Hand-over after the visit: nano quadcopter

The customer is a consumer brand that sells flying toys and has them made under contract. They want a palm-sized indoor quadcopter for people who already own their 2.4 GHz handset, so it ships without one. Volume is 100,000 a year. They want to pay no more than 9 dollars ex works, packed.

What they need:
- Parked, with the blades at any angle, it fits a tray 70 mm square and 25 mm deep.
- It weighs 15 g at most, so that it does no harm when it hits someone.
- The rating on the pack is 3.7 V, 4.4 W average in flight, and 0.07 h (a little over four minutes) per charge.
- It charges in 45 minutes or less from their existing 5 V USB lead. That lead ends in a two-pole plug of 1.25 mm pitch, and this is fixed.
- Control holds at 20 m indoors.
- The pilot can tell nose from tail in the air.
- Children will press on it. It must take a 30 N thumb on its top while it stands on a table.
- It should fly again after a 1 m drop on a hard floor. Rotors are expected to suffer, so a full spare set goes in the pack, and a buyer must be able to fit the right one without tools.
- The battery must not come out without a tool.

The maker is a contract toy moulder with a small electronics line. Two limits matter. Their tools open straight, with no side cores, and broad walls thinner than 0.9 mm do not fill on their presses. Final assembly is by hand, so loose wires and fiddly steps cost them money.

The designer's answer:

Heights are from the floor. "Reach" is the distance from the centre along an arm.

**What the brief comes down to**

1. **Weight rules everything.** A quadcopter needs thrust well above its weight to steer. Four small rotors that fit the tray should give about 18 g at full throttle (an estimate to be tested). At the permitted 15 g the ratio is only 1.2. I aim for 13 g, which gives 1.4.

2. **Load cases.** Each rotor lifts 3.25 g in hover. The thumb puts 30 N on the crown, or 7.5 N on each of four feet. The drop can come from any side.

**Four rotors in a 70 mm tray**

3. **Rotors of 29 mm at 22 mm reach.** The motors stand 31.1 mm apart, so neighbouring tips clear by 2.1 mm. The swept width is 31.1 + 29 = 60.1 mm. Bare tips would stand 9 mm beyond the corner loops and meet a face first, so a guard rim runs round the rotors' outer sides, 1.5 mm off the tips. With it the aircraft is 65.1 mm wide. Rotors of 33 mm with the same gap would sweep 35.1 + 33 = 68.1 mm and leave no room for the rim. For the same lift and blade shape torque also grows with diameter, about 14% here, and the arms grow too.

4. **Direct drive by brushed coreless motors**, 6 × 12 mm with a 0.8 mm shaft.
   - Needed in hover: 3.25 g over a 660 mm² disc takes 0.14 W ideally. Small blades waste much of their power, so I allow 0.12 mN m at 40,600 rpm, or 0.51 W.
   - Given: 0.17 mN m at 48,000 rpm, and 0.5 mN m stalled.
   - Brushless motors would last longer, but each needs a three-phase driver. A brushed motor that turns one way needs one MOSFET and one diode. The 9 dollar aim decides this. Gears would add four more sets of parts to fit by hand.

5. **Diagonal rotors turn alike**, so yaw comes from speed differences alone. This needs left- and right-handed propellers.

**The circuit board is the frame**

6. **One FR4 board, 0.8 mm thick, is clamped between two shells.** A separate moulded X of the same plan, 1 mm thick, would add about 0.7 g (640 mm² × 1 mm × 1.05 mg/mm³) and another piece to assemble. If the board alone carried the thumb load, its section at the screw hole would see 7.5 N × 8.5 mm = 64 N mm. Over (5.9 − 1.4) × 0.8²/6 = 0.48 mm³ that is 133 MPa, about a third of FR4's bending strength. The shells share the load.

7. **The motors do not load the board.** Its rings are 6.3 mm, free of the 6 mm cans. Each motor stands on a foot's floor at 0.95 mm and meets a shoulder in the canopy at 12.95 mm. Crush ribs at 5.92 mm grip it at both ends. A stalled motor pushes on them with only 0.5 mN m / 3 mm = 0.17 N.

**Four minutes from one cell**

8. **A 90 mAh lithium cell.** Hover takes 4 × 0.34 A = 1.36 A, so 90 mAh lasts 0.066 h at most, as the electronics take a little too. That is short of 0.07 h, and a larger cell has to be worked out. One of 180 mAh would bring the aircraft to about 15.5 g, over the limit.

9. **The cell hangs under the board**, in a tub 17.1 × 15.8 mm. On top it would stand in the way of the blades, which sweep to 7.5 mm from the centre with their lowest edge near 16.5 mm. A 2 mm foam pad holds the cell, and a 0.2 mm PET shield guards its pouch. The shield clears the switch above it by 0.6 mm, which is the room for swelling. The tub's belly is closed, as 2.4 mm vents would let a pin reach the pouch.

10. **Charging and switching.** An on-board charger gives 0.18 A, so 90 mAh takes 30 minutes before the final taper. A thermistor in the cell's head stops it when the cell is too hot or too cold; nothing else senses the cell's temperature. The slide switch is rated at 0.1 A and the motors draw 2 A, so it only turns on a MOSFET. The controller measures the cell's current and stops the motors 0.3 s after a rotor jams at half throttle or more. Below that a jammed motor stays powered; its heat must be tested, and the firmware must catch jams there too if it gets too hot.

**Closing the shells without side cores**

11. **Canopy and lower shell are ABS**, with general walls of 1 mm, a 1.1 mm roof and 0.9 mm tub walls. The foot windows narrow upward from 3.2 to 2.2 mm, so steel closes on steel at 3°. The guard rim, 1 mm thick and 1.6 mm high, is part of the lower shell. Two struts carry it from each pod, 75° to either side of the arm, because steel could not leave from between a strut and a loop's bar above it. Rim and struts weigh about 0.7 g. The rim stands 2.7 mm above the charge socket's top, so the plug goes in below it.

12. **Loops locate, screws hold.** A loop at each pod's outer corner snaps 0.22 mm over a lug, with 0.15 mm of play in height. Four 1.2 × 4 mm tapping screws then clamp the board and reach 2.4 mm into the canopy, points included. Clips alone would let a child reach the cell.

**Propellers that a buyer can change**

13. **Nylon 6**, because it flows into blades that thin to about 0.26 mm at their edges. Three ribs at 0.72 mm grip the shaft over 1.2 mm, below which the bore is a plain guide. An estimated 16 N pushes the propeller on or pulls it off by hand.

14. **Telling them apart.** Clockwise propellers have a pip under each blade, and the two feet that take them have a dimple. Blue propellers and blue lamps mark the nose, white propellers and red lamps the tail.

**Wires**

15. **Twelve soldered wires, no plugs.** Eight motor leads rise through the feet's inner windows to the arms. Three go to the cell: plus, minus and its thermistor. The aerial, 30 mm of wire, is close to a quarter wave, 300/(4 × 2.44) = 31 mm, and bridges the chips above the board, away from the cell. No wire crosses a moving joint.

**Making**

- Canopy, lower shell: one two-plate mould each. At an assumed 20 s cycle, 100,000 take 560 h.
- Propellers: one mould for each hand, run in both colours. 400,000 of each hand at 15 s take 1,670 h.
- Board: four copper layers, assembled and reflowed in a panel, then routed out.
- Pad and shield: die-cut from adhesive strip.
- Bought: motors, cell with protection board and thermistor, switch, charge socket, screws.

**Assembly**

1. Reflow the board with its socket and switch. Load the firmware and test.
2. Solder the aerial. Stand the motors in the board's rings in a jig, then solder and trim their leads from the open top.
3. Stick on pad and shield, solder the cell leads, stick on the cell.
4. Lower the wired board into the lower shell, leads in view.
5. Snap on the canopy and drive the four screws from below.
6. Press on the propellers, each motor supported from below. Test and pack with four spares.

For service, propellers pull off. The cell and motors need a screwdriver and a soldering iron.

**Check against the brief**

The model below does not have the larger cell yet. That holds up its release.

| Target | Verdict |
|---|---|
| 100,000 a year | Moulding met at the assumed cycles. Hand assembly to be tested |
| 70 × 70 × 25 mm | Met without the larger cell: 65.1 × 65.1 × 20.0 mm. To be checked with it; the deeper tub and longer feet have 25 − 20 = 5 mm of height to share |
| 15 g | Met without the larger cell: about 13 g. One gram guessed for that cell, its deeper tub and longer feet gives 14 g, too close to call; the mass must be worked out once the cell is sized. The thrust ratio then falls to 18/14 = 1.3 |
| 3.7 V, 4.4 W | Voltage met. Power missed by estimate: the motors alone take 1.36 A × 3.7 V = 5.0 W, or 5.0 × (14/13)^1.5 = 5.6 W at 14 g, and the electronics add to it. May the pack state a higher figure, to be measured with the larger cell? |
| 0.07 h | Missed by estimate: the motors alone need 1.36 A × 0.07 h = 95 mAh, and the cell holds 90. At 14 g that becomes 95 × (14/13)^1.5 = 106, and the electronics take 0.04 A × 0.07 h = 3 mAh more. A cell of more than 109 mAh, in a deeper tub between longer feet, must be sized from the hover current measured with the guards, and tested |
| Charge in 45 min | To be tested with the larger cell: 109 mAh at 0.18 A take 36 minutes before the taper, which leaves 9 for it. If it needs more, the charger's current must rise, within the new cell's rating |
| Customer's plug | Met: two poles, 1.25 mm pitch |
| 20 m control | To be tested with the customer's own handset. Which radio protocol does it use? U3 and the firmware must match it |
| Nose from tail | To be tested in flight |
| 30 N thumb | To be tested |
| 1 m drop | To be tested. The guard's rim and struts often land first |
| Spare set, fitted without tools | Set met: four spares. Hand force to be tested |
| Battery behind a tool | Met: four screws |
| No side cores, 0.9 mm broad walls | Met in the shells. Small spots are thinner, such as 0.8 mm under the screw heads and 0.5 mm over the screw pilots. The narrow propeller blades are thinner too, and their filling in nylon is to be tested |
| 9 dollars | Not costed. Served by brushed direct drive, the board as frame, straight-opening moulds and plugless wiring |

Trade-offs I accept, except the first two:
- No air passes through the closed tub. The cell's warmth in flight must be tested.
- The guard covers only the rotors' outer sides. From above and below the blades can still be touched; a cage there would cost weight and thrust. Whether they injure skin or eyes is open: it must be tested at full speed, and if they do, the guard must cover them there too.
- The wall limit leaves little room to save weight in the shells.
- Brushes wear, and a worn motor must be unsoldered.

design.py (build123d, millimetres) builds the pieces and their assembly, and ends with product, the parts list, where each made piece names the folder of its shop programs. Its other words: bodies: what moves as one, the first standing still; joins: how the copies of a body hold; joints: a tree, each at 0 in the pose drawn; holds_by: the pair that keeps a setting, or hand, or load; stops: copies that meet at the end of a range; cables: drawn only; order: each copy with the way it comes from, and how far; show: about six seconds of the product at work; beside: lies by the product; yearly: how many are made in a year; spec: the ratings, loads, sizes and flows of such a product; drives: what moves each axis; balances: it walks, flies, swims or balances.

FILE: design.py
"""Nano quadcopter: a frame board clamped between two moulded shells, four coreless motors, four propellers and four spares."""

import math
from functools import cache

from build123d import *


# Layout. The nose points to -y; an arm's own x runs from the centre to its motor.
motor_reach = 22
arms = {"front left": -45, "front right": -135, "rear right": 135, "rear left": 45}
waist = 9.6  # from the centre to a hollow side
side_r = 15
pod_r = 4.4
pod_blend = 1.5
wall = 1
draft = 1
root_r = 0.4  # inside corners of the shells

# Frame board
board_t = 0.8
board_z = 10.2
seam_z = board_z + board_t
board_proud = 0.05  # its edge shows between the shells
board_motor_hole = 6.3
lamp_reach = 16.6
charge_lamp = (-5.1, 8.5)  # behind a window beside the switch
lead_pad = (17.9, 0.8)  # along and across the arm
cell_pads = [(7.3, -1.2), (7.3, -3.6)]  # plus, minus
thermistor_pad = (7.7, 5.5)
aerial_pads = [(-3.8, -7.9), (5.1, 8.3)]  # its feed, and a blank hole that holds its far end
aerial_corner, aerial_rise = (-6, 3.8), 2.6  # it bridges the chips, close under the canopy
lead_hole, cell_lead_hole = 0.5, 0.8

# Canopy
crown_rise = 4.4
roof = 1.1
neck_reach, neck_rise = 18, 2.5
flank_lean = 0.2  # 0 gives elliptic sections, 1 parabolic ones
dome_end = 24  # inside the pods
shoulder_z = 13.7
collar_r, collar_z, collar_edge = 3.2, 14.7, 0.7
collar_hole = 3.4
can_bore, can_grip, can_rib_r = 6.1, 5.92, 0.3  # crush ribs in collar and foot grip the 6 mm can
collar_grip = 1.1
boss_d = 3
flange_t, flange_gap = 1.3, 0.8  # round the socket's notch, ending this far over the board
lug_r, lug_w, lug_h, lug_play = 4.72, 2.4, 0.95, 0.15

# Lower shell
dish_z, dish_edge = 7.9, 1.6
keel_z, keel_r, keel_end = 6.4, 9, 17  # the dish is deeper round the tub
belly_z, tub_corner, tub_edge = 0.5, 2.3, 1.6
tub_l, tub_w, tub_wall, tub_lead_in = 17.1, 15.8, 0.9, 0.5  # inside, it takes a cell that is 0.5 over size
tub_floor = belly_z + tub_wall
guard_in, guard_out, guard_z, guard_h = 16, 17, 17, 1.6  # a rim round the rotors' outer sides, level with the blade tips
strut_w, strut_z, strut_angle = 1.1, 8.7, 75  # two from each pod, clear of its loop and of the foot's windows
sprue_d, sprue_stub = 2, 0.35  # in the middle of the belly
foot_w, foot_corner, foot_edge = 6.7, 1.7, 1.5  # four legs at the corners of a rounded square
foot_grip_z, floor_w = 3.4, 4.7
window_w, window_z, toe_r = 3.2, 9.3, 0.7
shut_off = 3  # where steel closes on steel; the windows narrow upward by it
lamp_hole, lamp_sill_z, lamp_window, lamp_flare = 1.2, 9.1, 1.8, 20  # each lamp shines down and out of both sides of its arm
lead_way_r, lead_way_arc, lead_way_z = 3.55, 124, 8.1
loop_in, loop_out, loop_top = 4.5, 5.5, 13.1
loop_z = seam_z + lug_h + lug_play
loop_arc, post_arc, post_in, post_out, post_root_r = 84, 13, 4.7, 5.65, 0.25
seat_d, seat_z, head_bore = 4.5, 9.4, 2.6

# Tapping screws 1.2 x 4, two diameters deep in the canopy
screw_reach = 13.5
screw_d, screw_l, screw_pilot, screw_clear, tip_room = 1.2, 4, 0.95, 1.4, 0.4

# Coreless motor 0612 with a 0.8 mm shaft
motor_d, motor_l, motor_z = 6, 12, 0.95
motor_top = motor_z + motor_l
shaft_d, shaft_out = 0.8, 5.5
can_wall, cap_flange, cap_floor, cap_h = 0.2, 0.9, 1.1, 2.4
tube_d, tube_z, bush_d, bush_l = 2.2, 3.8, 1.7, 1.2
magnet_d, magnet_l = 4.1, 6.2
winding_in, winding_out, winding_z, winding_l = 4.5, 5.2, 2.7, 8.5
commutator_d, brush_t = 1.6, 0.1
lead_d, lead_r, lead_angle = 0.4, 3.3, 45  # the leads rise beside the can, in the middle of the foot's two inner windows
cell_lead_d = 0.8

prop_r, prop_pitch, root_angle = 14.5, 18, 36
hub_d, hub_h, hub_z, hub_land = 2.9, 5.2, 14.8, 1.3
hub_bore, hub_grip, hub_rib_r, hub_vent = 0.84, 0.72, 0.15, 0.6  # three crush ribs grip the 0.8 mm shaft
hub_rib_l, hub_rib_lead_in = 1.2, 0.2  # about 16 N on and off
pip_d, pip_drop, pip_reach, dimple_h = 0.8, 0.7, 3.5, 0.1  # a pip under each clockwise blade, and a dimple under each foot whose motor takes it
blade_z = 3
blade_edge = [(0.8, 1.05), (3, 1.4), (5.5, 1.85), (8, 2.05), (11, 1.8), (13.5, 0.95)]  # radius, half width
blade_t = [(0.6, 0.9), (3, 0.75), (6, 0.6), (9, 0.52), (12, 0.45), (15, 0.38)]  # radius, thickness along the shaft
blade_span, blade_camber, blade_land = 2.2, 0.12, 0.22
blade_angles = {"front left": -52, "front right": -30, "rear right": -33, "rear left": 12}
clockwise = {"front left": True, "front right": False, "rear right": True, "rear left": False}

# Cell, under a shield that keeps the board's parts off its pouch and a foam pad that gives as it swells
cell_l, cell_w, cell_t = 16.5, 15, 6.5
cell_head, head_step = 3, 1.2
pad_l, pad_w, pad_t, pad_corner = 8, 7, 2, 1
shield_l, shield_w, shield_t, shield_corner = 13, 14.5, 0.2, 1.5
shield_z = board_z - pad_t - shield_t
cell_z = shield_z - cell_t

# Charge socket, 2 poles at 1.25 mm pitch
socket_w, socket_l, socket_h, socket_wall = 4.3, 3.6, 3.3, 0.45
socket_y, socket_pitch = 9.9, 1.25
socket_tab, socket_play = (2.7, -2.5), 0.25

# Slide switch MSK-12C02, on the PCM12 land pattern
switch_w, switch_l, switch_h, switch_y = 6.7, 2.6, 1.4, 8.9
switch_pins = (-2.25, 0.75, 2.25)
switch_tab_x, switch_tabs_y = 3.65, (-0.2, -2.4)
peg_d, peg_h, peg_hole, peg_pitch, peg_y = 0.75, 0.5, 0.9, 3, -1.3
knob_w, knob_h, knob_l, switch_travel = 1.3, 0.8, 1.5, 1.5
slider_w, slider_l = 3.2, 1.6
switch_notch_w, switch_play = 8.6, 0.15

side_centre = waist + side_r
switch_pegs = [(side * peg_pitch / 2, switch_y + peg_y) for side in (1, -1)]


def on_arms(reach=0, z=0):
    """A place on each arm, its x pointing outward."""
    return [Rot(0, 0, angle) * Pos(reach, 0, z) for angle in arms.values()]


def rib_relief(bore, grip, rib_r, count):
    """A bore less its crush ribs. A round hole of the grip's size leaves a narrow land on each."""
    with BuildSketch() as relief:
        Circle(bore / 2)
        with PolarLocations(grip / 2 + 0.9 * rib_r, count):
            Circle(rib_r, mode=Mode.SUBTRACT)
    return relief.sketch


@cache
def outline(inset=0.0):
    """The plan that shells and board share: four hollow sides and four pods."""
    with BuildSketch() as plan:
        Circle(motor_reach)
        with PolarLocations(side_centre, 4):
            Circle(side_r + inset, mode=Mode.SUBTRACT)
        with Locations(*on_arms(motor_reach)):
            Circle(pod_r - inset)
        fillet(plan.vertices().filter_by(lambda v: math.hypot(v.X, v.Y) < motor_reach), pod_blend + inset)
    return plan.sketch


def dome_contour(height, rise, inset):
    """The canopy's outline at a height over the seam. Its ridges fall from the crown to the necks; its flanks are near ellipses."""
    radius = side_r + inset
    centres = [Vector(side_centre, 0).rotate(Axis.Z, a) for a in (0, 90, 180, 270)]
    diagonal = Vector(1, 1).normalized()

    def inward(p):
        return math.prod(1 - (radius / (p - c).length) ** 2 for c in centres)

    def covered(p):
        ridge = rise - (crown_rise - neck_rise) * (p.length / neck_reach) ** 2
        room = inward(p) / inward(diagonal * p.length) - (p.length / dome_end) ** 30
        return room > flank_lean * height / ridge + (1 - flank_lean) * (height / ridge) ** 2

    def rim(inner, outer):
        while (outer - inner).length > 1e-5:
            middle = (inner + outer) / 2
            inner, outer = (middle, outer) if covered(middle) else (inner, middle)
        return inner

    tip = rim(Vector(0, 0), diagonal * dome_end)
    spine = [tip * math.sin(k * math.pi / 16) for k in range(8)]
    flank = [rim(p, centres[0] + (p - centres[0]).normalized() * (radius - 1)) for p in spine]
    points = [p + Vector(0, 0, seam_z + height) for p in (*flank, tip, *(Vector(q.Y, q.X) for q in flank[::-1]))]
    step = flank[1].Y
    arm = Edge.make_spline(points, [Vector(0, step), Vector(-step, 0)], parameters=list(range(len(points))), scale=False)
    return Face(Wire([arm.rotate(Axis.Z, a) for a in (0, 90, 180, 270)]))


def dome_sections(rise, inset):
    return [dome_contour(rise * math.sin(math.radians(a)), rise, inset) for a in range(0, 85, 7)]


@cache
def canopy_skin():
    with BuildPart() as pod:
        with BuildSketch(Plane.XZ) as section:
            with BuildLine():
                Spline((pod_r, seam_z), (collar_r, shoulder_z), tangents=((-0.05, 1), (-1, 0.35)), tangent_scalars=(1.15, 0.85))
                Polyline((collar_r, shoulder_z), (collar_r - 0.05, collar_z), (0, collar_z), (0, seam_z), (pod_r, seam_z))
            make_face()
            fillet(section.vertices().group_by(Axis.Y)[-1].sort_by(Axis.X)[-1], collar_edge)
        revolve()
    with BuildPart() as skin:
        loft(dome_sections(crown_rise, 0))
        with Locations(*on_arms(motor_reach)):
            add(pod.part)
        necks = skin.edges().filter_by(lambda e: e.length > 5 and neck_reach - 1 < math.hypot(e.center().X, e.center().Y) < motor_reach - collar_r and e.center().Z > seam_z + 1)
        fillet(necks, pod_blend)
    return skin.part


@cache
def canopy_room():
    """The hollow under the canopy: the motors' seats with their lead-ins, less the screw bosses and the notch's flange."""
    grip_z, mouth_r = motor_top - collar_grip, pod_r - wall
    with BuildPart() as seat:
        with BuildSketch(Plane.XZ) as section:
            Polygon((0, seam_z), (mouth_r, seam_z), (mouth_r - 0.05, seam_z + 0.4), (can_grip / 2, grip_z), (can_grip / 2, motor_top), (collar_r - wall, motor_top),
                    (collar_r - wall - 0.05, collar_z - wall), (collar_hole / 2, collar_z - wall), (collar_hole / 2 - 0.02, collar_z), (0, collar_z), align=None)
            for z, radius in ((collar_z - wall, root_r), (motor_top, root_r / 2)):
                fillet(section.vertices().filter_by_position(Axis.Y, z - 0.01, z + 0.01).sort_by(Axis.X)[-1], radius)
        revolve()
        with BuildSketch(Plane.XY.offset(seam_z)):
            add(rib_relief(can_bore, can_grip, can_rib_r, 6))
        extrude(amount=motor_top - seam_z - root_r / 2)
    with BuildPart() as boss:
        with BuildSketch(Plane.XY.offset(seam_z)):
            Circle(boss_d / 2)
            Rectangle(wall, 2 * pod_r)
        extrude(amount=crown_rise, taper=-draft)
    with BuildPart() as pilot:
        with BuildSketch(Plane.XZ):
            floor = seat_z + screw_l + tip_room
            Polygon((0, seam_z), (screw_d / 2 + 0.05, seam_z), (screw_pilot / 2, seam_z + 0.2), (screw_pilot / 2 - 0.02, floor), (0, floor), align=None)
        revolve()
    with BuildPart() as room:
        loft(dome_sections(crown_rise - roof, wall))
        with Locations(*on_arms(motor_reach + pod_r - 1)):
            Box(2 * pod_r, 3 * pod_r, 3 * collar_z, mode=Mode.SUBTRACT)
        with Locations(*on_arms(motor_reach)):
            add(seat.part)
        with Locations(*on_arms(screw_reach)):
            add(boss.part, mode=Mode.SUBTRACT)
            add(pilot.part)
        with BuildSketch(Plane.XY.offset(seam_z + flange_gap)):
            with Locations((0, socket_y - socket_l - socket_play - flange_t)):
                RectangleRounded(socket_w + 2 * (socket_play + flange_t), 2 * socket_l, flange_t, align=(Align.CENTER, Align.MIN))
        extrude(amount=crown_rise, taper=-draft, mode=Mode.SUBTRACT)
    return room.part


@cache
def canopy_lugs():
    """What the lower shell's loops snap over."""
    with BuildPart() as lug:
        with BuildSketch(Plane.XY.offset(seam_z)):
            Circle(lug_r)
            with Locations((pod_r, 0)):
                Rectangle(wall + 0.2, lug_w, mode=Mode.INTERSECT)
        extrude(amount=lug_h, taper=draft)
    with BuildPart() as lugs:
        with Locations(*on_arms(motor_reach)):
            add(lug.part)
    return lugs.part


@cache
def socket_notch():
    with BuildPart() as notch:
        with BuildSketch(Plane.XY.offset(seam_z)):
            with Locations((0, socket_y - socket_l - socket_play)):
                RectangleRounded(socket_w + 2 * socket_play, 2 * socket_l, root_r, align=(Align.CENTER, Align.MIN))
        extrude(amount=crown_rise + 1, taper=-draft)
    return notch.part


def make_canopy():
    with BuildPart() as canopy:
        add(canopy_skin())
        add(canopy_lugs())
        add(canopy_room(), mode=Mode.SUBTRACT)
        add(socket_notch(), mode=Mode.SUBTRACT)
    return canopy.part


@cache
def clip_loops():
    """At each pod's outer corner two posts carry a curved bar, the catch for the canopy's lug."""
    land_z, mouth = loop_z + 0.25, (lug_r + 0.18, loop_top)
    with BuildPart() as post:
        with BuildSketch(Plane.XZ) as section:
            Polygon((pod_r - 0.45, board_z), (pod_r - 0.45, board_z - 1.1), (post_out - 0.03, board_z - 1.1), (post_out, board_z), (post_out - 0.03, loop_top),
                    mouth, (post_in + 0.02, land_z + 0.3), (post_in, board_z), align=None)
            fillet(section.vertices().sort_by_distance((post_in, board_z))[0], post_root_r)
            fillet(section.vertices().group_by(Axis.Y)[-1].sort_by(Axis.X)[-1], 0.4)
            fillet(section.vertices().group_by(Axis.Y)[0].sort_by(Axis.X)[-1], 1)
        revolve(revolution_arc=post_arc)
    with BuildPart() as bar:
        with BuildSketch(Plane.XZ) as section:
            Polygon((loop_in, loop_z), (loop_out, loop_z), (loop_out - 0.02, loop_top), mouth, (loop_in, land_z), align=None)
            fillet(section.vertices().group_by(Axis.Y)[-1].sort_by(Axis.X)[-1], 0.35)
        revolve(revolution_arc=loop_arc - 2 * post_arc)
    with BuildPart() as loops:
        with Locations(*on_arms(motor_reach)):
            add(post.part, rotation=(0, 0, -loop_arc / 2))
            add(bar.part, rotation=(0, 0, post_arc - loop_arc / 2))
            add(post.part, rotation=(0, 0, loop_arc / 2 - post_arc))
    return loops.part


@cache
def rotor_guards():
    """One closed rim of four lobes, and the struts that carry it under the blades."""
    slope = guard_h * math.tan(math.radians(draft))
    stand = (Align.CENTER, Align.CENTER, Align.MIN)
    with BuildPart() as rim:
        with Locations(*on_arms(motor_reach, guard_z)):
            Cone(guard_out, guard_out - slope, guard_h, align=stand)
        with Locations((0, 0, guard_z)):
            Cylinder(motor_reach - pod_r, 4 * guard_h, mode=Mode.SUBTRACT)
        with Locations(*on_arms(motor_reach, guard_z)):
            Cone(guard_in, guard_in + slope, guard_h, align=stand, mode=Mode.SUBTRACT)
    with BuildPart() as strut:
        root = pod_r - 0.7
        with BuildSketch(Plane.XY.offset(strut_z)):
            with Locations((root, 0)):
                Rectangle((guard_in + guard_out) / 2 - root, strut_w, align=(Align.MIN, Align.CENTER))
        extrude(amount=guard_z + guard_h - strut_z, taper=-draft)
        with BuildSketch(Plane.XZ):
            Polygon((0, strut_z), (pod_r + 1, strut_z), (guard_out, guard_z - 0.3), (guard_out, guard_z + 0.9), (pod_r + 0.45, board_z + 0.6), (pod_r + 0.4, board_z - 0.1), (0, board_z - 0.1), align=None)
        extrude(amount=strut_w, both=True, mode=Mode.INTERSECT)
    with BuildPart() as guards:
        add(rim.part)
        with Locations(*[place * Rot(0, 0, side * strut_angle) for place in on_arms(motor_reach) for side in (1, -1)]):
            add(strut.part)
    return guards.part


def dish(inset):
    """The lower shell's body under the board: the arms sweep down toward the tub."""
    with BuildPart() as body:
        extrude(outline(inset).moved(Pos(0, 0, board_z)), amount=board_z - keel_z + 1, dir=(0, 0, -1), taper=draft)
        with BuildSketch(Plane.XZ):
            with BuildLine():
                sweep_line = Spline((keel_r, keel_z + inset), (keel_end, dish_z + inset), tangents=((1, 0), (1, 0)))
                Polyline(sweep_line @ 1, (2 * motor_reach, dish_z + inset), (2 * motor_reach, 0), (0, 0), (0, keel_z + inset), sweep_line @ 0)
            make_face()
        revolve(mode=Mode.SUBTRACT)
        underside = body.faces().filter_by(lambda f: f.bounding_box().max.Z < board_z - 0.5)
        sides = body.faces().filter_by(lambda f: f.bounding_box().max.Z > board_z - 0.5)
        fillet([e for e in underside.edges() if e in sides.edges()], dish_edge - inset)
    return body.part


@cache
def shell_skin():
    with BuildPart() as foot:
        with BuildSketch(Plane.XY.offset(board_z - 1)):
            RectangleRounded(foot_w + 0.2, foot_w + 0.2, foot_corner + 0.1, rotation=45)
        extrude(amount=board_z - 1, dir=(0, 0, -1), taper=0.6)
        fillet(foot.edges().group_by(Axis.Z)[0], foot_edge)
    with BuildPart() as tub:
        with BuildSketch(Plane.XY.offset(belly_z)):
            RectangleRounded(tub_l + 2 * tub_wall, tub_w + 2 * tub_wall, tub_corner)
        extrude(amount=board_z - belly_z - 1, taper=-draft / 2)
        fillet(tub.edges().group_by(Axis.Z)[0], tub_edge)
        with BuildSketch(Plane.XY.offset(belly_z)):
            Circle(sprue_d / 2)
        extrude(amount=sprue_stub, dir=(0, 0, -1), taper=shut_off)
    with BuildPart() as skin:
        add(dish(0))
        add(tub.part)
        fillet(skin.edges(Select.NEW), root_r)
        with Locations(*on_arms(motor_reach)):
            add(foot.part)
        fillet(skin.edges(Select.NEW), root_r)
        with Locations(*[place for name, place in zip(arms, on_arms(motor_reach)) if clockwise[name]]):
            Cone(pip_d / 2 + dimple_h, pip_d / 2, dimple_h, align=(Align.CENTER, Align.CENTER, Align.MIN), mode=Mode.SUBTRACT)
    return skin.part


@cache
def shell_room():
    """The hollow of the lower shell: dish, cell tub, motor cups with their lead ways, lamp windows and switch notch, less the screw seats."""
    with BuildPart() as cup:
        with BuildSketch(Plane.XZ) as section:
            Polygon((0, motor_z), (can_grip / 2 - 0.025, motor_z), (can_grip / 2, foot_grip_z), (can_bore / 2 + 0.02, foot_grip_z + 1), (can_bore / 2 + 0.08, board_z), (0, board_z), align=None)
            fillet(section.vertices().group_by(Axis.Y)[0].sort_by(Axis.X)[-1], root_r / 2)
        revolve()
        with BuildSketch(Plane.XY.offset(foot_grip_z + 1)):
            add(rib_relief(can_bore, can_grip, can_rib_r, 4))
        extrude(amount=foot_grip_z + 1 - motor_z - root_r / 2, dir=(0, 0, -1), taper=0.55)
    with BuildPart() as lead_way:  # open from one inner window to the other; the gable of the leg between them parts the leads
        with BuildSketch(Plane.XZ.rotated((0, 0, 180 - lead_way_arc / 2))):
            Polygon((0, lead_way_z), (lead_way_r, lead_way_z), (lead_way_r + 0.03, board_z - 0.3), (lead_way_r + 0.13, board_z), (0, board_z), align=None)
        revolve(revolution_arc=lead_way_arc)
        with BuildSketch(Plane.YZ):
            Polygon((-window_w / 2, lead_way_z), (window_w / 2, lead_way_z), (0, dish_z + wall - 0.05), align=None)
        extrude(amount=-pod_r, mode=Mode.SUBTRACT)
    with BuildPart() as lamp_windows:
        with BuildSketch(Plane.XY.offset(lamp_sill_z)):
            with PolarLocations(1, 2, start_angle=90):
                Trapezoid(lamp_window + 4 * math.tan(math.radians(lamp_flare)), 2, 90 - lamp_flare, rotation=90, align=(Align.CENTER, Align.MAX))
        extrude(amount=board_z - lamp_sill_z, taper=-draft)
    with BuildPart() as tub:
        with BuildSketch(Plane.XY.offset(tub_floor)):
            RectangleRounded(tub_l, tub_w, tub_corner - wall)
        extrude(amount=board_z - tub_floor, taper=-draft / 2)
        fillet(tub.edges().group_by(Axis.Z)[0], tub_edge - wall)
    with BuildPart() as tub_mouth:
        for z, flare in ((keel_z + wall - 2 * tub_lead_in, 0), (keel_z + wall + tub_lead_in, tub_lead_in)):
            with BuildSketch(Plane.XY.offset(z)):
                RectangleRounded(tub_l - 0.1, tub_w + 2 * flare, tub_corner - wall)
        loft()
    with BuildPart() as seat:
        with BuildSketch(Plane.XZ):
            Polygon((0, keel_z), (seat_d / 2 + 0.05, keel_z), (seat_d / 2, board_z - 0.6), (boss_d / 2, board_z), (0, board_z), align=None)
        revolve()
    with BuildPart() as room:
        add(dish(wall))
        add(tub_mouth.part)
        with Locations(*on_arms(lamp_reach)):
            add(lamp_windows.part)
        with Locations(*on_arms(screw_reach)):
            add(seat.part, mode=Mode.SUBTRACT)
        add(tub.part)
        with Locations(*on_arms(motor_reach)):
            add(cup.part)
            add(lead_way.part)
        with BuildSketch(Plane.XY.offset(board_z - switch_h - switch_play)):
            with Locations((0, waist - 0.5)):
                Rectangle(switch_notch_w, 3)
        extrude(amount=switch_h + switch_play, taper=-draft)
        with BuildSketch(Plane.XY.offset(lamp_sill_z)):
            with Locations(charge_lamp):
                Rectangle(lamp_window, 3, align=(Align.CENTER, Align.MIN))
        extrude(amount=board_z - lamp_sill_z, taper=-draft)
    return room.part


@cache
def shell_openings():
    """All that opens the lower shell from below: the feet's windows, and screw holes and lamp holes."""
    lean = window_z * math.tan(math.radians(shut_off))
    with BuildPart() as window:
        with BuildSketch(Plane.YZ) as section:
            Polygon((0, -0.2), (foot_w / 2, -0.2), (foot_w / 2, 0), (window_w / 2, 0), (window_w / 2 - lean, window_z), (0, window_z), align=None)
            fillet(section.vertices().group_by(Axis.Y)[1].sort_by(Axis.X)[0], toe_r)
            fillet(section.vertices().group_by(Axis.Y)[-1].sort_by(Axis.X)[-1], root_r)
            mirror(about=Plane.YZ)
        extrude(amount=foot_w)
        with BuildSketch(Plane.XZ):
            Polygon((floor_w / 2, 0), (lead_way_r + 0.15, 0), (lead_way_r + 0.02, window_z), (floor_w / 2 + lean, window_z), align=None)
        extrude(amount=foot_w, both=True, mode=Mode.INTERSECT)
    with BuildPart() as screw_hole:
        with BuildSketch(Plane.XZ):
            Polygon((0, keel_z), (head_bore / 2 + 0.04, keel_z), (head_bore / 2, seat_z), (screw_clear / 2 + 0.02, seat_z), (screw_clear / 2, board_z), (0, board_z), align=None)
        revolve()
    with BuildPart() as openings:
        with Locations(*on_arms(motor_reach)):
            with PolarLocations(0, 4, start_angle=45):
                add(window.part)
        with Locations(*on_arms(screw_reach)):
            add(screw_hole.part)
        with Locations(*on_arms(lamp_reach, dish_z - 0.2)):
            Cone(lamp_hole / 2, lamp_hole / 2 - 0.03, wall + 0.4, align=(Align.CENTER, Align.CENTER, Align.MIN))
    return openings.part


def make_lower_shell():
    with BuildPart() as shell:
        add(shell_skin())
        add(clip_loops())
        add(rotor_guards())
        add(shell_room(), mode=Mode.SUBTRACT)
        add(shell_openings(), mode=Mode.SUBTRACT)
    return shell.part


def blade_line(radius, across):
    """A point of the blade's mean surface, for a propeller that turns anticlockwise."""
    rise = min(prop_pitch / (2 * math.pi * radius), math.tan(math.radians(root_angle)))
    return Vector(radius, across, blade_z + rise * across + blade_camber * (1 - (across / blade_span) ** 2))


def blade_section(radius, thickness):
    def face(side):
        return [blade_line(radius, y) + Vector(0, 0, side * t / 2) for y, t in ((-blade_span, blade_land), (0, thickness), (blade_span, blade_land))]

    top, bottom = face(1), face(-1)
    curves = [Edge.make_spline(points, parameters=[0, 1, 2]) for points in (top, bottom[::-1])]
    return Face(Wire([curves[0], Edge.make_line(top[2], bottom[2]), curves[1], Edge.make_line(bottom[0], top[0])]))


@cache
def propeller_body():
    """Hub and blades, before the bore."""
    with BuildPart() as blade:
        loft([blade_section(*row) for row in blade_t])
        with BuildSketch():
            with BuildLine():
                edge = Spline(*blade_edge, (prop_r, 0), *[(r, -half) for r, half in blade_edge[::-1]])
                Line(edge @ 1, edge @ 0)
            make_face()
        extrude(amount=hub_h, dir=(0, 0, 1), mode=Mode.INTERSECT)
    with BuildPart() as body:
        with BuildSketch(Plane.XZ):
            with BuildLine():
                Polyline((hub_land / 2, hub_h), (0, hub_h), (0, 0), (hub_d / 2 - 0.1, 0), (hub_d / 2, blade_z - 1.3), (hub_d / 2, blade_z + 1.2))
                TangentArc((hub_d / 2, blade_z + 1.2), (hub_land / 2, hub_h), tangent=(-0.05, 1))
            make_face()
        revolve()
        with PolarLocations(0, 2):
            add(blade.part)
    return body.part


@cache
def propeller_bore():
    """A plain guide with its lead-in, then the short ribbed press fit; the shaft's end stops under the vent."""
    depth = motor_top + shaft_out - hub_z
    rib_z = depth - hub_rib_l
    with BuildPart() as bore:
        with BuildSketch(Plane.XZ):
            Polygon((0, 0), (0.7, 0), (hub_bore / 2 + 0.02, 0.5), (hub_bore / 2 + 0.005, rib_z - hub_rib_lead_in), (hub_grip / 2, rib_z), (hub_grip / 2, depth),
                    (hub_vent / 2, depth), (hub_vent / 2 - 0.02, hub_h), (0, hub_h), align=None)
        revolve()
        extrude(rib_relief(hub_bore, hub_grip, hub_rib_r, 3), amount=depth)
    return bore.part


@cache
def propeller_pips():
    """They tell a clockwise spare from an anticlockwise one."""
    with BuildPart() as pips:
        with Locations(*[(side * pip_reach, 0, blade_z + blade_camber) for side in (1, -1)]):
            Cone(pip_d / 2 - 0.1, pip_d / 2, pip_drop, align=(Align.CENTER, Align.CENTER, Align.MAX))
    return pips.part


def make_propeller_ccw():
    with BuildPart() as propeller:
        add(propeller_body())
        add(propeller_bore(), mode=Mode.SUBTRACT)
    return propeller.part


def make_propeller_cw():
    with BuildPart() as propeller:
        add(make_propeller_ccw())
        mirror(about=Plane.XZ, mode=Mode.REPLACE)
        add(propeller_pips())
    return propeller.part


def make_board():
    with BuildPart() as board:
        with BuildSketch():
            add(outline(-board_proud))
            with Locations(*on_arms(motor_reach)):
                Circle(board_motor_hole / 2, mode=Mode.SUBTRACT)
            with Locations(*on_arms(screw_reach)):
                Circle(screw_clear / 2, mode=Mode.SUBTRACT)
            with Locations(*aerial_pads, thermistor_pad, *[place * Pos(0, side * lead_pad[1]) for place in on_arms(lead_pad[0]) for side in (1, -1)]):
                Circle(lead_hole / 2, mode=Mode.SUBTRACT)
            with Locations(*cell_pads):
                Circle(cell_lead_hole / 2, mode=Mode.SUBTRACT)
            with Locations(*switch_pegs):
                Circle(peg_hole / 2, mode=Mode.SUBTRACT)
        extrude(amount=board_t)
    return board.part


def make_cell_pad():
    with BuildPart() as pad:
        with BuildSketch():
            RectangleRounded(pad_l, pad_w, pad_corner)
        extrude(amount=pad_t)
    return pad.part


def make_cell_shield():
    with BuildPart() as shield:
        with BuildSketch():
            RectangleRounded(shield_l, shield_w, shield_corner)
        extrude(amount=shield_t)
    return shield.part


def sleeve(outer, inner, z, length):
    with BuildPart() as ring:
        with BuildSketch(Plane.XY.offset(z)):
            Circle(outer / 2)
            Circle(inner / 2, mode=Mode.SUBTRACT)
        extrude(amount=length)
    return ring.part


def make_motor_can():
    """The drawn steel can, whose neck holds the bearing tube."""
    r, neck = motor_d / 2, motor_l - 1.3
    with BuildPart() as can:
        with BuildSketch(Plane.XZ) as section:
            Polygon((r - can_wall, cap_flange), (r, cap_flange), (r, motor_l), (tube_d / 2, motor_l), (tube_d / 2, neck), (tube_d / 2 + can_wall, neck),
                    (tube_d / 2 + can_wall, motor_l - can_wall), (r - can_wall, motor_l - can_wall), align=None)
            fillet(section.vertices().group_by(Axis.Y)[-1].sort_by(Axis.X)[-1], 0.25)
        revolve()
    return can.part


def make_motor_tube():
    return sleeve(tube_d, bush_d, tube_z, motor_l - tube_z)


def make_motor_bush():
    return sleeve(bush_d, shaft_d + 0.04, 0, bush_l)


def make_motor_magnet():
    return sleeve(magnet_d, tube_d, tube_z + 0.2, magnet_l)


def make_motor_winding():
    return sleeve(winding_out, winding_in, winding_z, winding_l)


def make_motor_commutator():
    with BuildPart() as commutator:
        add(sleeve(winding_in, shaft_d, winding_z, tube_z - winding_z - 0.1))
        add(sleeve(commutator_d, shaft_d, cap_floor + 0.3, winding_z - cap_floor))
    return commutator.part


def make_motor_shaft():
    with BuildPart() as shaft:
        with Locations((0, 0, cap_floor)):
            Cylinder(shaft_d / 2, motor_l + shaft_out - cap_floor, align=(Align.CENTER, Align.CENTER, Align.MIN))
        chamfer(shaft.edges().filter_by(GeomType.CIRCLE), 0.05)
    return shaft.part


def make_motor_cap():
    """The rear cap: it carries the brushes and the shaft's end, and has a groove for each lead."""
    inside = motor_d - 2 * can_wall
    with BuildPart() as cap:
        with BuildSketch(Plane.XZ):
            Polygon((0, 0), (motor_d / 2 - 0.2, 0), (motor_d / 2, 0.2), (motor_d / 2, cap_flange), (inside / 2, cap_flange), (inside / 2, cap_h), (inside / 2 - 0.5, cap_h), (inside / 2 - 0.5, cap_floor), (0, cap_floor), align=None)
        revolve()
        with Locations(*[Rot(0, 0, 180 + side * lead_angle) * Pos(motor_d / 2, 0, 0) for side in (1, -1)]):
            Box(3, 0.6, 2 * cap_flange, mode=Mode.SUBTRACT)
    return cap.part


def make_motor_brush():
    """A leaf from the cap's wall that lies on the commutator."""
    with BuildPart() as brush:
        with BuildSketch(Plane.XY.offset(cap_floor + 0.5)):
            with Locations((-0.6, commutator_d / 2)):
                Rectangle(motor_d, brush_t, align=Align.MIN)
            Circle(motor_d / 2 - can_wall - 0.5, mode=Mode.INTERSECT)
        extrude(amount=0.7)
    return brush.part


def make_cell():
    """The pouch, with its side seams folded in."""
    with BuildPart() as cell:
        with Locations((-cell_l / 2, 0, 0)):
            Box(cell_l - cell_head, cell_w, cell_t, align=(Align.MIN, Align.CENTER, Align.MIN))
        fillet(cell.edges() - cell.faces().sort_by(Axis.X)[-1].edges(), 1.5)
    return cell.part


def make_cell_protection():
    with BuildPart() as head:
        with Locations((cell_l / 2, 0, 0)):
            Box(cell_head, cell_w, cell_t - head_step, align=(Align.MAX, Align.CENTER, Align.MIN))
        fillet(head.edges() - head.faces().sort_by(Axis.X)[0].edges(), 1.5)
    return head.part


def make_charge_socket():
    """Its mouth lies in y = 0 and faces +y; the notch in its roof keys the plug."""
    pin, pin_z = 0.3, 1.3
    with BuildPart() as socket:
        Box(socket_w, socket_l, socket_h, align=(Align.CENTER, Align.MAX, Align.MIN))
        with Locations((0, 0, socket_wall)):
            Box(socket_w - 2 * socket_wall, socket_l - 0.7, socket_h - 2 * socket_wall, align=(Align.CENTER, Align.MAX, Align.MIN), mode=Mode.SUBTRACT)
        with BuildSketch(Plane.XY.offset(socket_h)):
            Polygon((-1.5, 0), (0, -2), (1.5, 0), align=None)
        extrude(amount=-socket_wall, mode=Mode.SUBTRACT)
        with GridLocations(socket_pitch, 0, 2, 1):
            with Locations((0, -0.8, pin_z)):
                Box(pin, socket_l - 1, pin, align=(Align.CENTER, Align.MAX, Align.MIN))
            with Locations((0, -socket_l, 0)):
                Box(pin, 0.8, 0.2, align=(Align.CENTER, Align.MAX, Align.MIN))
        with Locations((0, socket_tab[1], 0)):  # hold-down tabs
            Box(2 * socket_tab[0] + 0.6, 1.2, 0.2, align=(Align.CENTER, Align.CENTER, Align.MIN))
    return socket.part


def make_switch_body():
    """It hangs under z = 0, its front in y = 0."""
    hang = (Align.CENTER, Align.MAX, Align.MAX)
    with BuildPart() as body:
        Box(switch_w, switch_l, switch_h, align=hang)
        with Locations((0, -0.3, -0.25)):
            Box(slider_w + switch_travel, slider_l + 0.1, knob_h + 0.1, align=hang, mode=Mode.SUBTRACT)
        with Locations((0, 0, -0.25)):
            Box(knob_w + switch_travel + 0.2, 0.3, knob_h + 0.1, align=hang, mode=Mode.SUBTRACT)
        with Locations(*[(x, -switch_l, 0) for x in switch_pins]):
            Box(0.4, 0.9, 0.15, align=hang)
        with Locations(*[(0, y, 0) for y in switch_tabs_y]):
            Box(2 * switch_tab_x + 0.4, 0.4, 0.15, align=(Align.CENTER, Align.CENTER, Align.MAX))
        with Locations(*[(x, peg_y, 0) for x, _ in switch_pegs]):
            Cylinder(peg_d / 2, peg_h, align=(Align.CENTER, Align.CENTER, Align.MIN))
    return body.part


def make_switch_slider():
    hang = (Align.CENTER, Align.MAX, Align.MAX)
    with BuildPart() as slider:
        with Locations((0, -0.35, -0.3)):
            Box(slider_w, slider_l, knob_h, align=hang)
        with Locations((0, knob_l, -0.3)):
            Box(knob_w, knob_l + 0.5, knob_h, align=hang)
    return slider.part


def make_screw():
    """Pan-head tapping screw with a cross recess."""
    head_d, head_h = 2.3, 1
    with BuildPart() as screw:
        with BuildSketch(Plane.XZ) as section:
            Polygon((0, -screw_l), (0.1, -screw_l), (screw_d / 2, 1 - screw_l), (screw_d / 2, 0), (head_d / 2, 0), (head_d / 2, head_h), (0, head_h), align=None)
            fillet(section.vertices().group_by(Axis.Y)[-1].sort_by(Axis.X)[-1], 0.45)
        revolve()
        with BuildSketch(Plane.XY.offset(head_h)):
            Rectangle(1.3, 0.3)
            Rectangle(0.3, 1.3)
        extrude(amount=-0.5, mode=Mode.SUBTRACT)
    return screw.part


def lying(piece, x, y, heading, tip, roll):
    turned = Pos(x, y, 0) * Rot(0, 0, heading) * Rot(0, roll, 0) * Rot(tip, 0, 0) * Pos(0, 0, -blade_z)
    return Pos(0, 0, -(turned * piece).bounding_box().min.Z) * turned


def cable(d, colour, way):
    return {"d": d, "finish": f"{colour} plastic", "through": [["frame", list(place), list(Vector(heading).normalized())] for place, heading in way]}


def motor_lead(name, side):
    """From its groove in the rear cap, round the rim, up a window of the foot and along the lead way to its hole in the arm."""
    def beside(angle):
        return Vector(1, 0).rotate(Axis.Z, 180 - side * angle)

    axis, up, bend, groove_z = Vector(motor_reach, 0), Vector(0, 0, 1), 3 * lead_d, motor_z + lead_d / 2
    outward, halfway, hole = beside(lead_angle), beside(lead_angle / 2), Vector(lead_pad[0], side * lead_pad[1])
    rim, over = axis + outward * (lead_r + 0.1), axis + halfway * lead_r
    way = [(axis + outward * 1.5 + up * groove_z, outward), (rim - outward * bend + up * groove_z, outward), (rim + up * (groove_z + bend), up),
           (axis + outward * lead_r + up * (lead_way_z - bend), up), (over + up * (board_z - bend), beside(lead_angle / 2 - 90) + halfway * 0.3 + up * 1.5),
           (hole + up * board_z, up + (hole - over).normalized())]
    colour = (("red", "blue") if clockwise[name] else ("white", "black"))[side < 0]
    return cable(lead_d, colour, [(place.rotate(Axis.Z, arms[name]), heading.rotate(Axis.Z, arms[name])) for place, heading in way])


def cell_lead(k):
    """Along the cell's head from its far end, long enough for the cell to lie beside the board while it is soldered."""
    (x, y), head_z, bend = cell_pads[k], cell_z + cell_t - head_step, 3 * cell_lead_d
    lane_x, lane_z = cell_l / 2 - 1.5 - k, head_z + cell_lead_d
    way = [((lane_x, cell_w / 2 - 1.5, head_z), (0, -1, 0.8)), ((lane_x, cell_w / 2 - 4, lane_z), (0, -1, 0)), ((lane_x, y + bend + 0.6, lane_z), (0, -1, 0)), ((x, y, board_z), ((x - lane_x) / 5, -0.2, 1))]
    return cable(cell_lead_d, ("red", "black")[k], way)


def thermistor_lead():
    """Along the outer edge of the cell's head, the other way from the cell's own leads."""
    (x, y), head_z, bend = thermistor_pad, cell_z + cell_t - head_step, 3 * lead_d
    lane_x, lane_z = cell_l / 2 - 0.6, head_z + lead_d
    way = [((lane_x - 0.5, 1.5 - cell_w / 2, head_z), (0, 1, 0.8)), ((lane_x, 4 - cell_w / 2, lane_z), (0, 1, 0)), ((lane_x, y - 2 * bend, lane_z), (0, 1, 0)), ((x, y, board_z), (0, 0.2, 1))]
    return cable(lead_d, "white", way)


def aerial():
    """A quarter wave of solid wire, bent on a former and soldered at both ends; the board lies between it and the cell."""
    (feed, end), corner, up, bend = [Vector(*pad) for pad in aerial_pads], Vector(*aerial_corner), Vector(0, 0, 1), 3 * lead_d
    out, across, turn = (corner - feed).normalized(), Vector(1, 0), Vector(end.X, corner.Y)
    back, top = (end - turn).normalized(), up * (seam_z + aerial_rise)
    way = [(feed + up * seam_z, up), (feed + out * aerial_rise + top, out), (corner - out * 2 * bend + top, out), (corner + across * 2 * bend + top, across),
           (turn - across * bend + top, across), (turn + back * bend + top, back), (end + up * seam_z, -up)]
    return cable(lead_d, "white", way)


if __name__ == "__main__":
    ccw, cw = make_propeller_ccw(), make_propeller_cw()
    motors = on_arms(motor_reach, motor_z)
    hubs = {name: Pos(place.position) * Rot(0, 0, blade_angles[name]) for name, place in zip(arms, on_arms(motor_reach, hub_z))}
    can, tube, bush, magnet, cap, brush = make_motor_can(), make_motor_tube(), make_motor_bush(), make_motor_magnet(), make_motor_cap(), make_motor_brush()
    shaft, commutator, winding, screw = make_motor_shaft(), make_motor_commutator(), make_motor_winding(), make_screw()
    assembly = Compound(children=[
        Location((0, 0, 0)) * make_canopy(),  # Canopy-1
        Location((0, 0, 0)) * make_lower_shell(),  # Lower shell-1
        Location((0, 0, board_z)) * make_board(),  # Frame board-1
        Location((0, socket_y, seam_z)) * make_charge_socket(),  # Charge socket-1
        Location((0, switch_y, board_z)) * make_switch_body(),  # Power switch-1
        Location((-switch_travel / 2, switch_y, board_z)) * make_switch_slider(),  # Switch slider-1
        Location((0, 0, board_z - pad_t)) * make_cell_pad(),  # Cell pad-1
        Location((-cell_head / 2, 0, shield_z)) * make_cell_shield(),  # Cell shield-1
        Location((0, 0, cell_z)) * make_cell(),  # Cell-1
        Location((0, 0, cell_z)) * make_cell_protection(),  # Cell protection-1
        *[place * can for place in motors],  # Motor can
        *[place * tube for place in motors],  # Motor bearing tube
        *[place * Pos(0, 0, z) * bush for place in motors for z in (tube_z, motor_l - bush_l)],  # Motor bush
        *[place * magnet for place in motors],  # Motor magnet
        *[place * cap for place in motors],  # Motor cap
        *[place * Rot(0, 0, a) * brush for place in motors for a in (0, 180)],  # Motor brush
        *[place * shaft for place in motors],  # Motor shaft
        *[place * commutator for place in motors],  # Motor commutator
        *[place * winding for place in motors],  # Motor winding
        *[place * Rot(180, 0, 0) * screw for place in on_arms(screw_reach, seat_z)],  # Screw
        hubs["front left"] * cw,  # Blue propeller CW-1
        hubs["front right"] * ccw,  # Blue propeller CCW-1
        hubs["rear right"] * cw,  # White propeller CW-1
        hubs["rear left"] * ccw,  # White propeller CCW-1
        lying(cw, -2.9, -20.4, -2, -77, -1.5) * cw,  # Blue propeller CW-2
        lying(ccw, 0.1, -29.2, 12, 120, 2.5) * ccw,  # White propeller CCW-2
        lying(ccw, 5.1, -35.3, 21, -120, -2.5) * ccw,  # Blue propeller CCW-2
        lying(cw, 1, -47.6, 2, 77, 1.5) * cw,  # White propeller CW-2
    ])

WHITE, BLUE, SKY = "#ecebe6 plastic", "#1c52a8 plastic", "#1f86dc plastic"
MOTOR = "coreless DC motor 0612, 3.7 V 0.5 A, 48000 rpm under load, 0.8 mm shaft"
CELL = "LiPo pouch cell 16.5 x 15 x 6.5, 3.7 V 90 mAh, 30C steady, 60C burst, 3C charge, with protection board, 8 A cut-off, and thermistor"
SWITCH = "slide switch MSK-12C02 SPDT with detent, 12 V 0.1 A"
fitted = {"front left": "Blue propeller CW-1", "front right": "Blue propeller CCW-1", "rear right": "White propeller CW-1", "rear left": "White propeller CCW-1"}
spares = ["Blue propeller CW-2", "White propeller CCW-2", "Blue propeller CCW-2", "White propeller CW-2"]


def motor_parts(k):
    single = ("can", "bearing tube", "magnet", "cap", "shaft", "commutator", "winding")
    return [f"Motor {part}-{k}" for part in single] + [f"Motor {part}-{n}" for part in ("bush", "brush") for n in (2 * k - 1, 2 * k)]


def turns(*counts):
    return {name: 360 * (-n if clockwise[name] else n) for name, n in zip(arms, counts)}


product = {
    "name": "Nano quadcopter",
    "yearly": 100000,
    "pieces": {
        "Canopy": {"folder": "canopy", "material": "ABS", "finish": WHITE},
        "Lower shell": {"folder": "lower_shell", "material": "ABS", "finish": BLUE},
        "Blue propeller CW": {"folder": "propeller_cw", "material": "PA6", "finish": SKY},
        "Blue propeller CCW": {"folder": "propeller_ccw", "material": "PA6", "finish": SKY},
        "White propeller CW": {"folder": "propeller_cw", "material": "PA6", "finish": WHITE},
        "White propeller CCW": {"folder": "propeller_ccw", "material": "PA6", "finish": WHITE},
        "Frame board": {"folder": "frame_board", "material": "FR4", "finish": "#141a2c plastic"},
        "Cell pad": {"folder": "cell_pad", "material": "foam", "finish": "black rubber"},
        "Cell shield": {"folder": "cell_shield", "material": "PET", "finish": "black plastic"},
        "Motor can": {"bought": MOTOR, "material": "steel DC01", "finish": "nickel", "grams": 0.39},
        "Motor bearing tube": {"bought": MOTOR, "finish": "blackened steel", "grams": 0.11},
        "Motor bush": {"bought": MOTOR, "material": "sintered bronze", "finish": "bronze", "grams": 0.014},
        "Motor magnet": {"bought": MOTOR, "finish": "nickel", "grams": 0.43},
        "Motor cap": {"bought": MOTOR, "material": "PA6", "finish": "#20242a plastic", "grams": 0.03},
        "Motor brush": {"bought": MOTOR, "finish": "silver", "grams": 0.002},
        "Motor shaft": {"bought": MOTOR, "material": "stainless steel 420", "finish": "steel", "grams": 0.065},
        "Motor commutator": {"bought": MOTOR, "finish": "brass", "grams": 0.03},
        "Motor winding": {"bought": MOTOR, "material": "copper", "finish": "copper", "grams": 0.19},
        "Cell": {"bought": CELL, "finish": "aluminium", "grams": 2.45},
        "Cell protection": {"bought": CELL, "finish": "#d9921a plastic", "grams": 0.25},
        "Power switch": {"bought": SWITCH, "finish": "nickel", "grams": 0.06},
        "Switch slider": {"bought": SWITCH, "finish": "black plastic", "grams": 0.01},
        "Charge socket": {"bought": "charge socket, 2 poles, 1.25 mm pitch, side entry, 1 A, for lead-free reflow", "material": "PA46", "finish": "#96968f plastic", "grams": 0.05},  # high-temperature nylon: it goes through the oven with the board
        "Screw": {"bought": "TAPPING 1.2x4"},
    },
    "bodies": {
        "frame": ["Lower shell-1", "Canopy-1"],
        **{f"{name} rotor": [f"Motor shaft-{k}", f"Motor commutator-{k}", f"Motor winding-{k}", fitted[name]] for k, name in enumerate(arms, 1)},
        "slider": ["Switch slider-1"],
    },
    "joins": [
        ["Lower shell-1", "Canopy-1", "snap"],
        ["Charge socket-1", "Frame board-1", "solder"],
        ["Power switch-1", "Frame board-1", "solder"],
        ["Cell pad-1", "Frame board-1", "glue"],  # the tape's own adhesive, on both faces
        ["Cell shield-1", "Cell pad-1", "glue"],
        ["Cell-1", "Cell shield-1", "glue"],  # the film is self-adhesive
        *[[f"Motor {part}-{k}", shell, "press"] for k in range(1, 5) for part, shell in (("can", "Canopy-1"), ("can", "Lower shell-1"), ("cap", "Lower shell-1"))],
        *[[fitted[name], f"Motor shaft-{k}", "press"] for k, name in enumerate(arms, 1)],
    ],
    "joints": [
        # Each rotor is driven one way only; its hinge is free both ways
        *[{"name": name, "type": "hinge", "on": "frame", "moves": f"{name} rotor", "at": list(place.position), "axis": [0, 0, 1]} for name, place in zip(arms, on_arms(motor_reach, motor_top))],
        # 0 is off. The detent is inside the bought switch.
        {"name": "power", "type": "slide", "on": "frame", "moves": "slider", "at": [0, switch_y, board_z - switch_h / 2], "axis": [1, 0, 0], "range": [0, switch_travel],
         "holds_by": ["Switch slider-1", "Power switch-1"]},
    ],
    "stops": [{"joint": "power", "at": end, "between": ["Switch slider-1", "Power switch-1"]} for end in (0, switch_travel)],
    # Direct drive. By estimate each rotor lifts 3.25 g or more at 40,600 rpm with 0.12 mN m, and 4.5 g or more at 48,000 rpm with 0.17 mN m; the motor stalls at 0.5 mN m.
    "drives": [{"joint": name, "by": [f"Motor can-{k}", f"Motor shaft-{k}"], "rated": 0.00017, "peak": 0.0005, "speed": 48000 * 6, "brake": False} for k, name in enumerate(arms, 1)],
    "balances": True,
    "beside": spares,
    # Rails:
    #   VBAT  3.7 V, 2.2 A at full throttle, 5.3 A for milliseconds if all four motors stand at full duty: the cell (2.7 A steady, 5.4 A burst), by its red and black leads to BT1.
    #         Its protection board opens on a short (8 A), when it is flat and when it is overfull.
    #   VIN   5 V from a USB lead at the socket J1: the charger U5 gives the cell 0.18 A (2C) up to 4.2 V, in about 30 minutes; its lamp D9 is bright while it charges, glows when the cell is full, and is dark without contact
    #         U5 stops while the thermistor RT1 in the cell's head reads below 0 or above 45 degrees C
    #   VSW   3.7 V, as VBAT: through the P-channel MOSFET Q5, which the slide switch SW1 turns on; off, it cuts motors, lamps and logic
    #   +3V0  3.0 V, 40 mA: regulator U4, for controller U1, gyroscope and accelerometer U2 (I2C), radio U3 (SPI, 30 mm aerial wire) and shunt amplifier U6
    # U1 reads the cell's current at the 20 milliohm shunt R18 through U6 (0.4 V an ampere, to 7 A), takes its mean over each millisecond, and trims the duties to hold it to 2.7 A.
    # A jammed rotor draws 0.4 A or more over what its duty asks, from half throttle up: after 0.3 s of that U1 stops all four motors until the throttle is closed.
    # Motors, 0.5 A each and 1.4 A stalled, each by two leads from its arm, with a 5.7 A low-side MOSFET and a freewheel diode:
    #   front left M1, Q1, D1, red and blue; front right M2, Q2, D2, white and black; rear right M3, Q3, D3, red and blue; rear left M4, Q4, D4, white and black
    # Lamps D5 and D6 (blue, nose) and D7 and D8 (red, tail) are switched by U1. There are no brakes and no encoders.
    # All leads are soldered into holes of the board, without plugs.
    "cables": [*[motor_lead(name, side) for name in arms for side in (1, -1)], *[cell_lead(k) for k in range(2)], thermistor_lead(), aerial()],
    # All soldering is done on the bare board, from its open top, in a jig that stands the motors in their rings with their leads toward the inner windows.
    # The leads are drawn straight through their holes, soldered and trimmed; then the jig's nest places the cell on its pad.
    # The wired board is lowered into the lower shell with the leads in view, and the canopy closes over no loose wire.
    "order": [
        {"put": ["Lower shell-1"]},
        {"group": "board", "steps": [
            {"put": ["Frame board-1"]},
            {"put": ["Charge socket-1"], "from": [0, 0, 1], "travel": 8},
            {"put": ["Power switch-1", "Switch slider-1"], "from": [0, 0, -1], "travel": 8},
            *[{"put": motor_parts(k), "from": [0, 0, -1], "travel": 20} for k in range(1, 5)],
            {"put": ["Cell pad-1"], "from": [0, 0, -1], "travel": 8},
            {"put": ["Cell shield-1"], "from": [0, 0, -1], "travel": 12},
            {"put": ["Cell-1", "Cell protection-1"], "from": [0, 0, -1], "travel": 12},
        ]},
        {"put": ["@board"], "from": [0, 0, 1], "travel": 20},
        {"put": ["Canopy-1"], "from": [0, 0, 1], "travel": 15},
        {"put": [f"Screw-{k}" for k in range(1, 5)], "from": [0, 0, -1], "travel": 15},
        {"put": list(fitted.values()), "from": [0, 0, 1], "travel": 10},
        {"put": spares, "from": [0, -1, 0], "travel": 10},
    ],
    "show": [
        {"move": {"power": switch_travel}, "seconds": 0.5},
        {"light": True, "seconds": 0.4},
        {"move": turns(1, 1, 1, 1), "seconds": 1, "steady": True},
        {"move": turns(5, 5, 5, 5), "seconds": 1.5, "steady": True},
        {"move": turns(7, 7, 8, 8), "seconds": 1, "steady": True},
        {"move": turns(10, 9, 11, 10), "seconds": 1, "steady": True},
        {"move": turns(11, 10, 12, 11), "seconds": 0.8, "steady": True},
    ],
    "spec": {"grams": 13, "volts": 3.7, "watts": 4.4, "run_hours": 0.07,
             "loads": [{"on": "Canopy-1", "newtons": 30, "way": [0, 0, -1], "at": [0, 0, seam_z + crown_rise]}]},  # a thumb on the crown
}
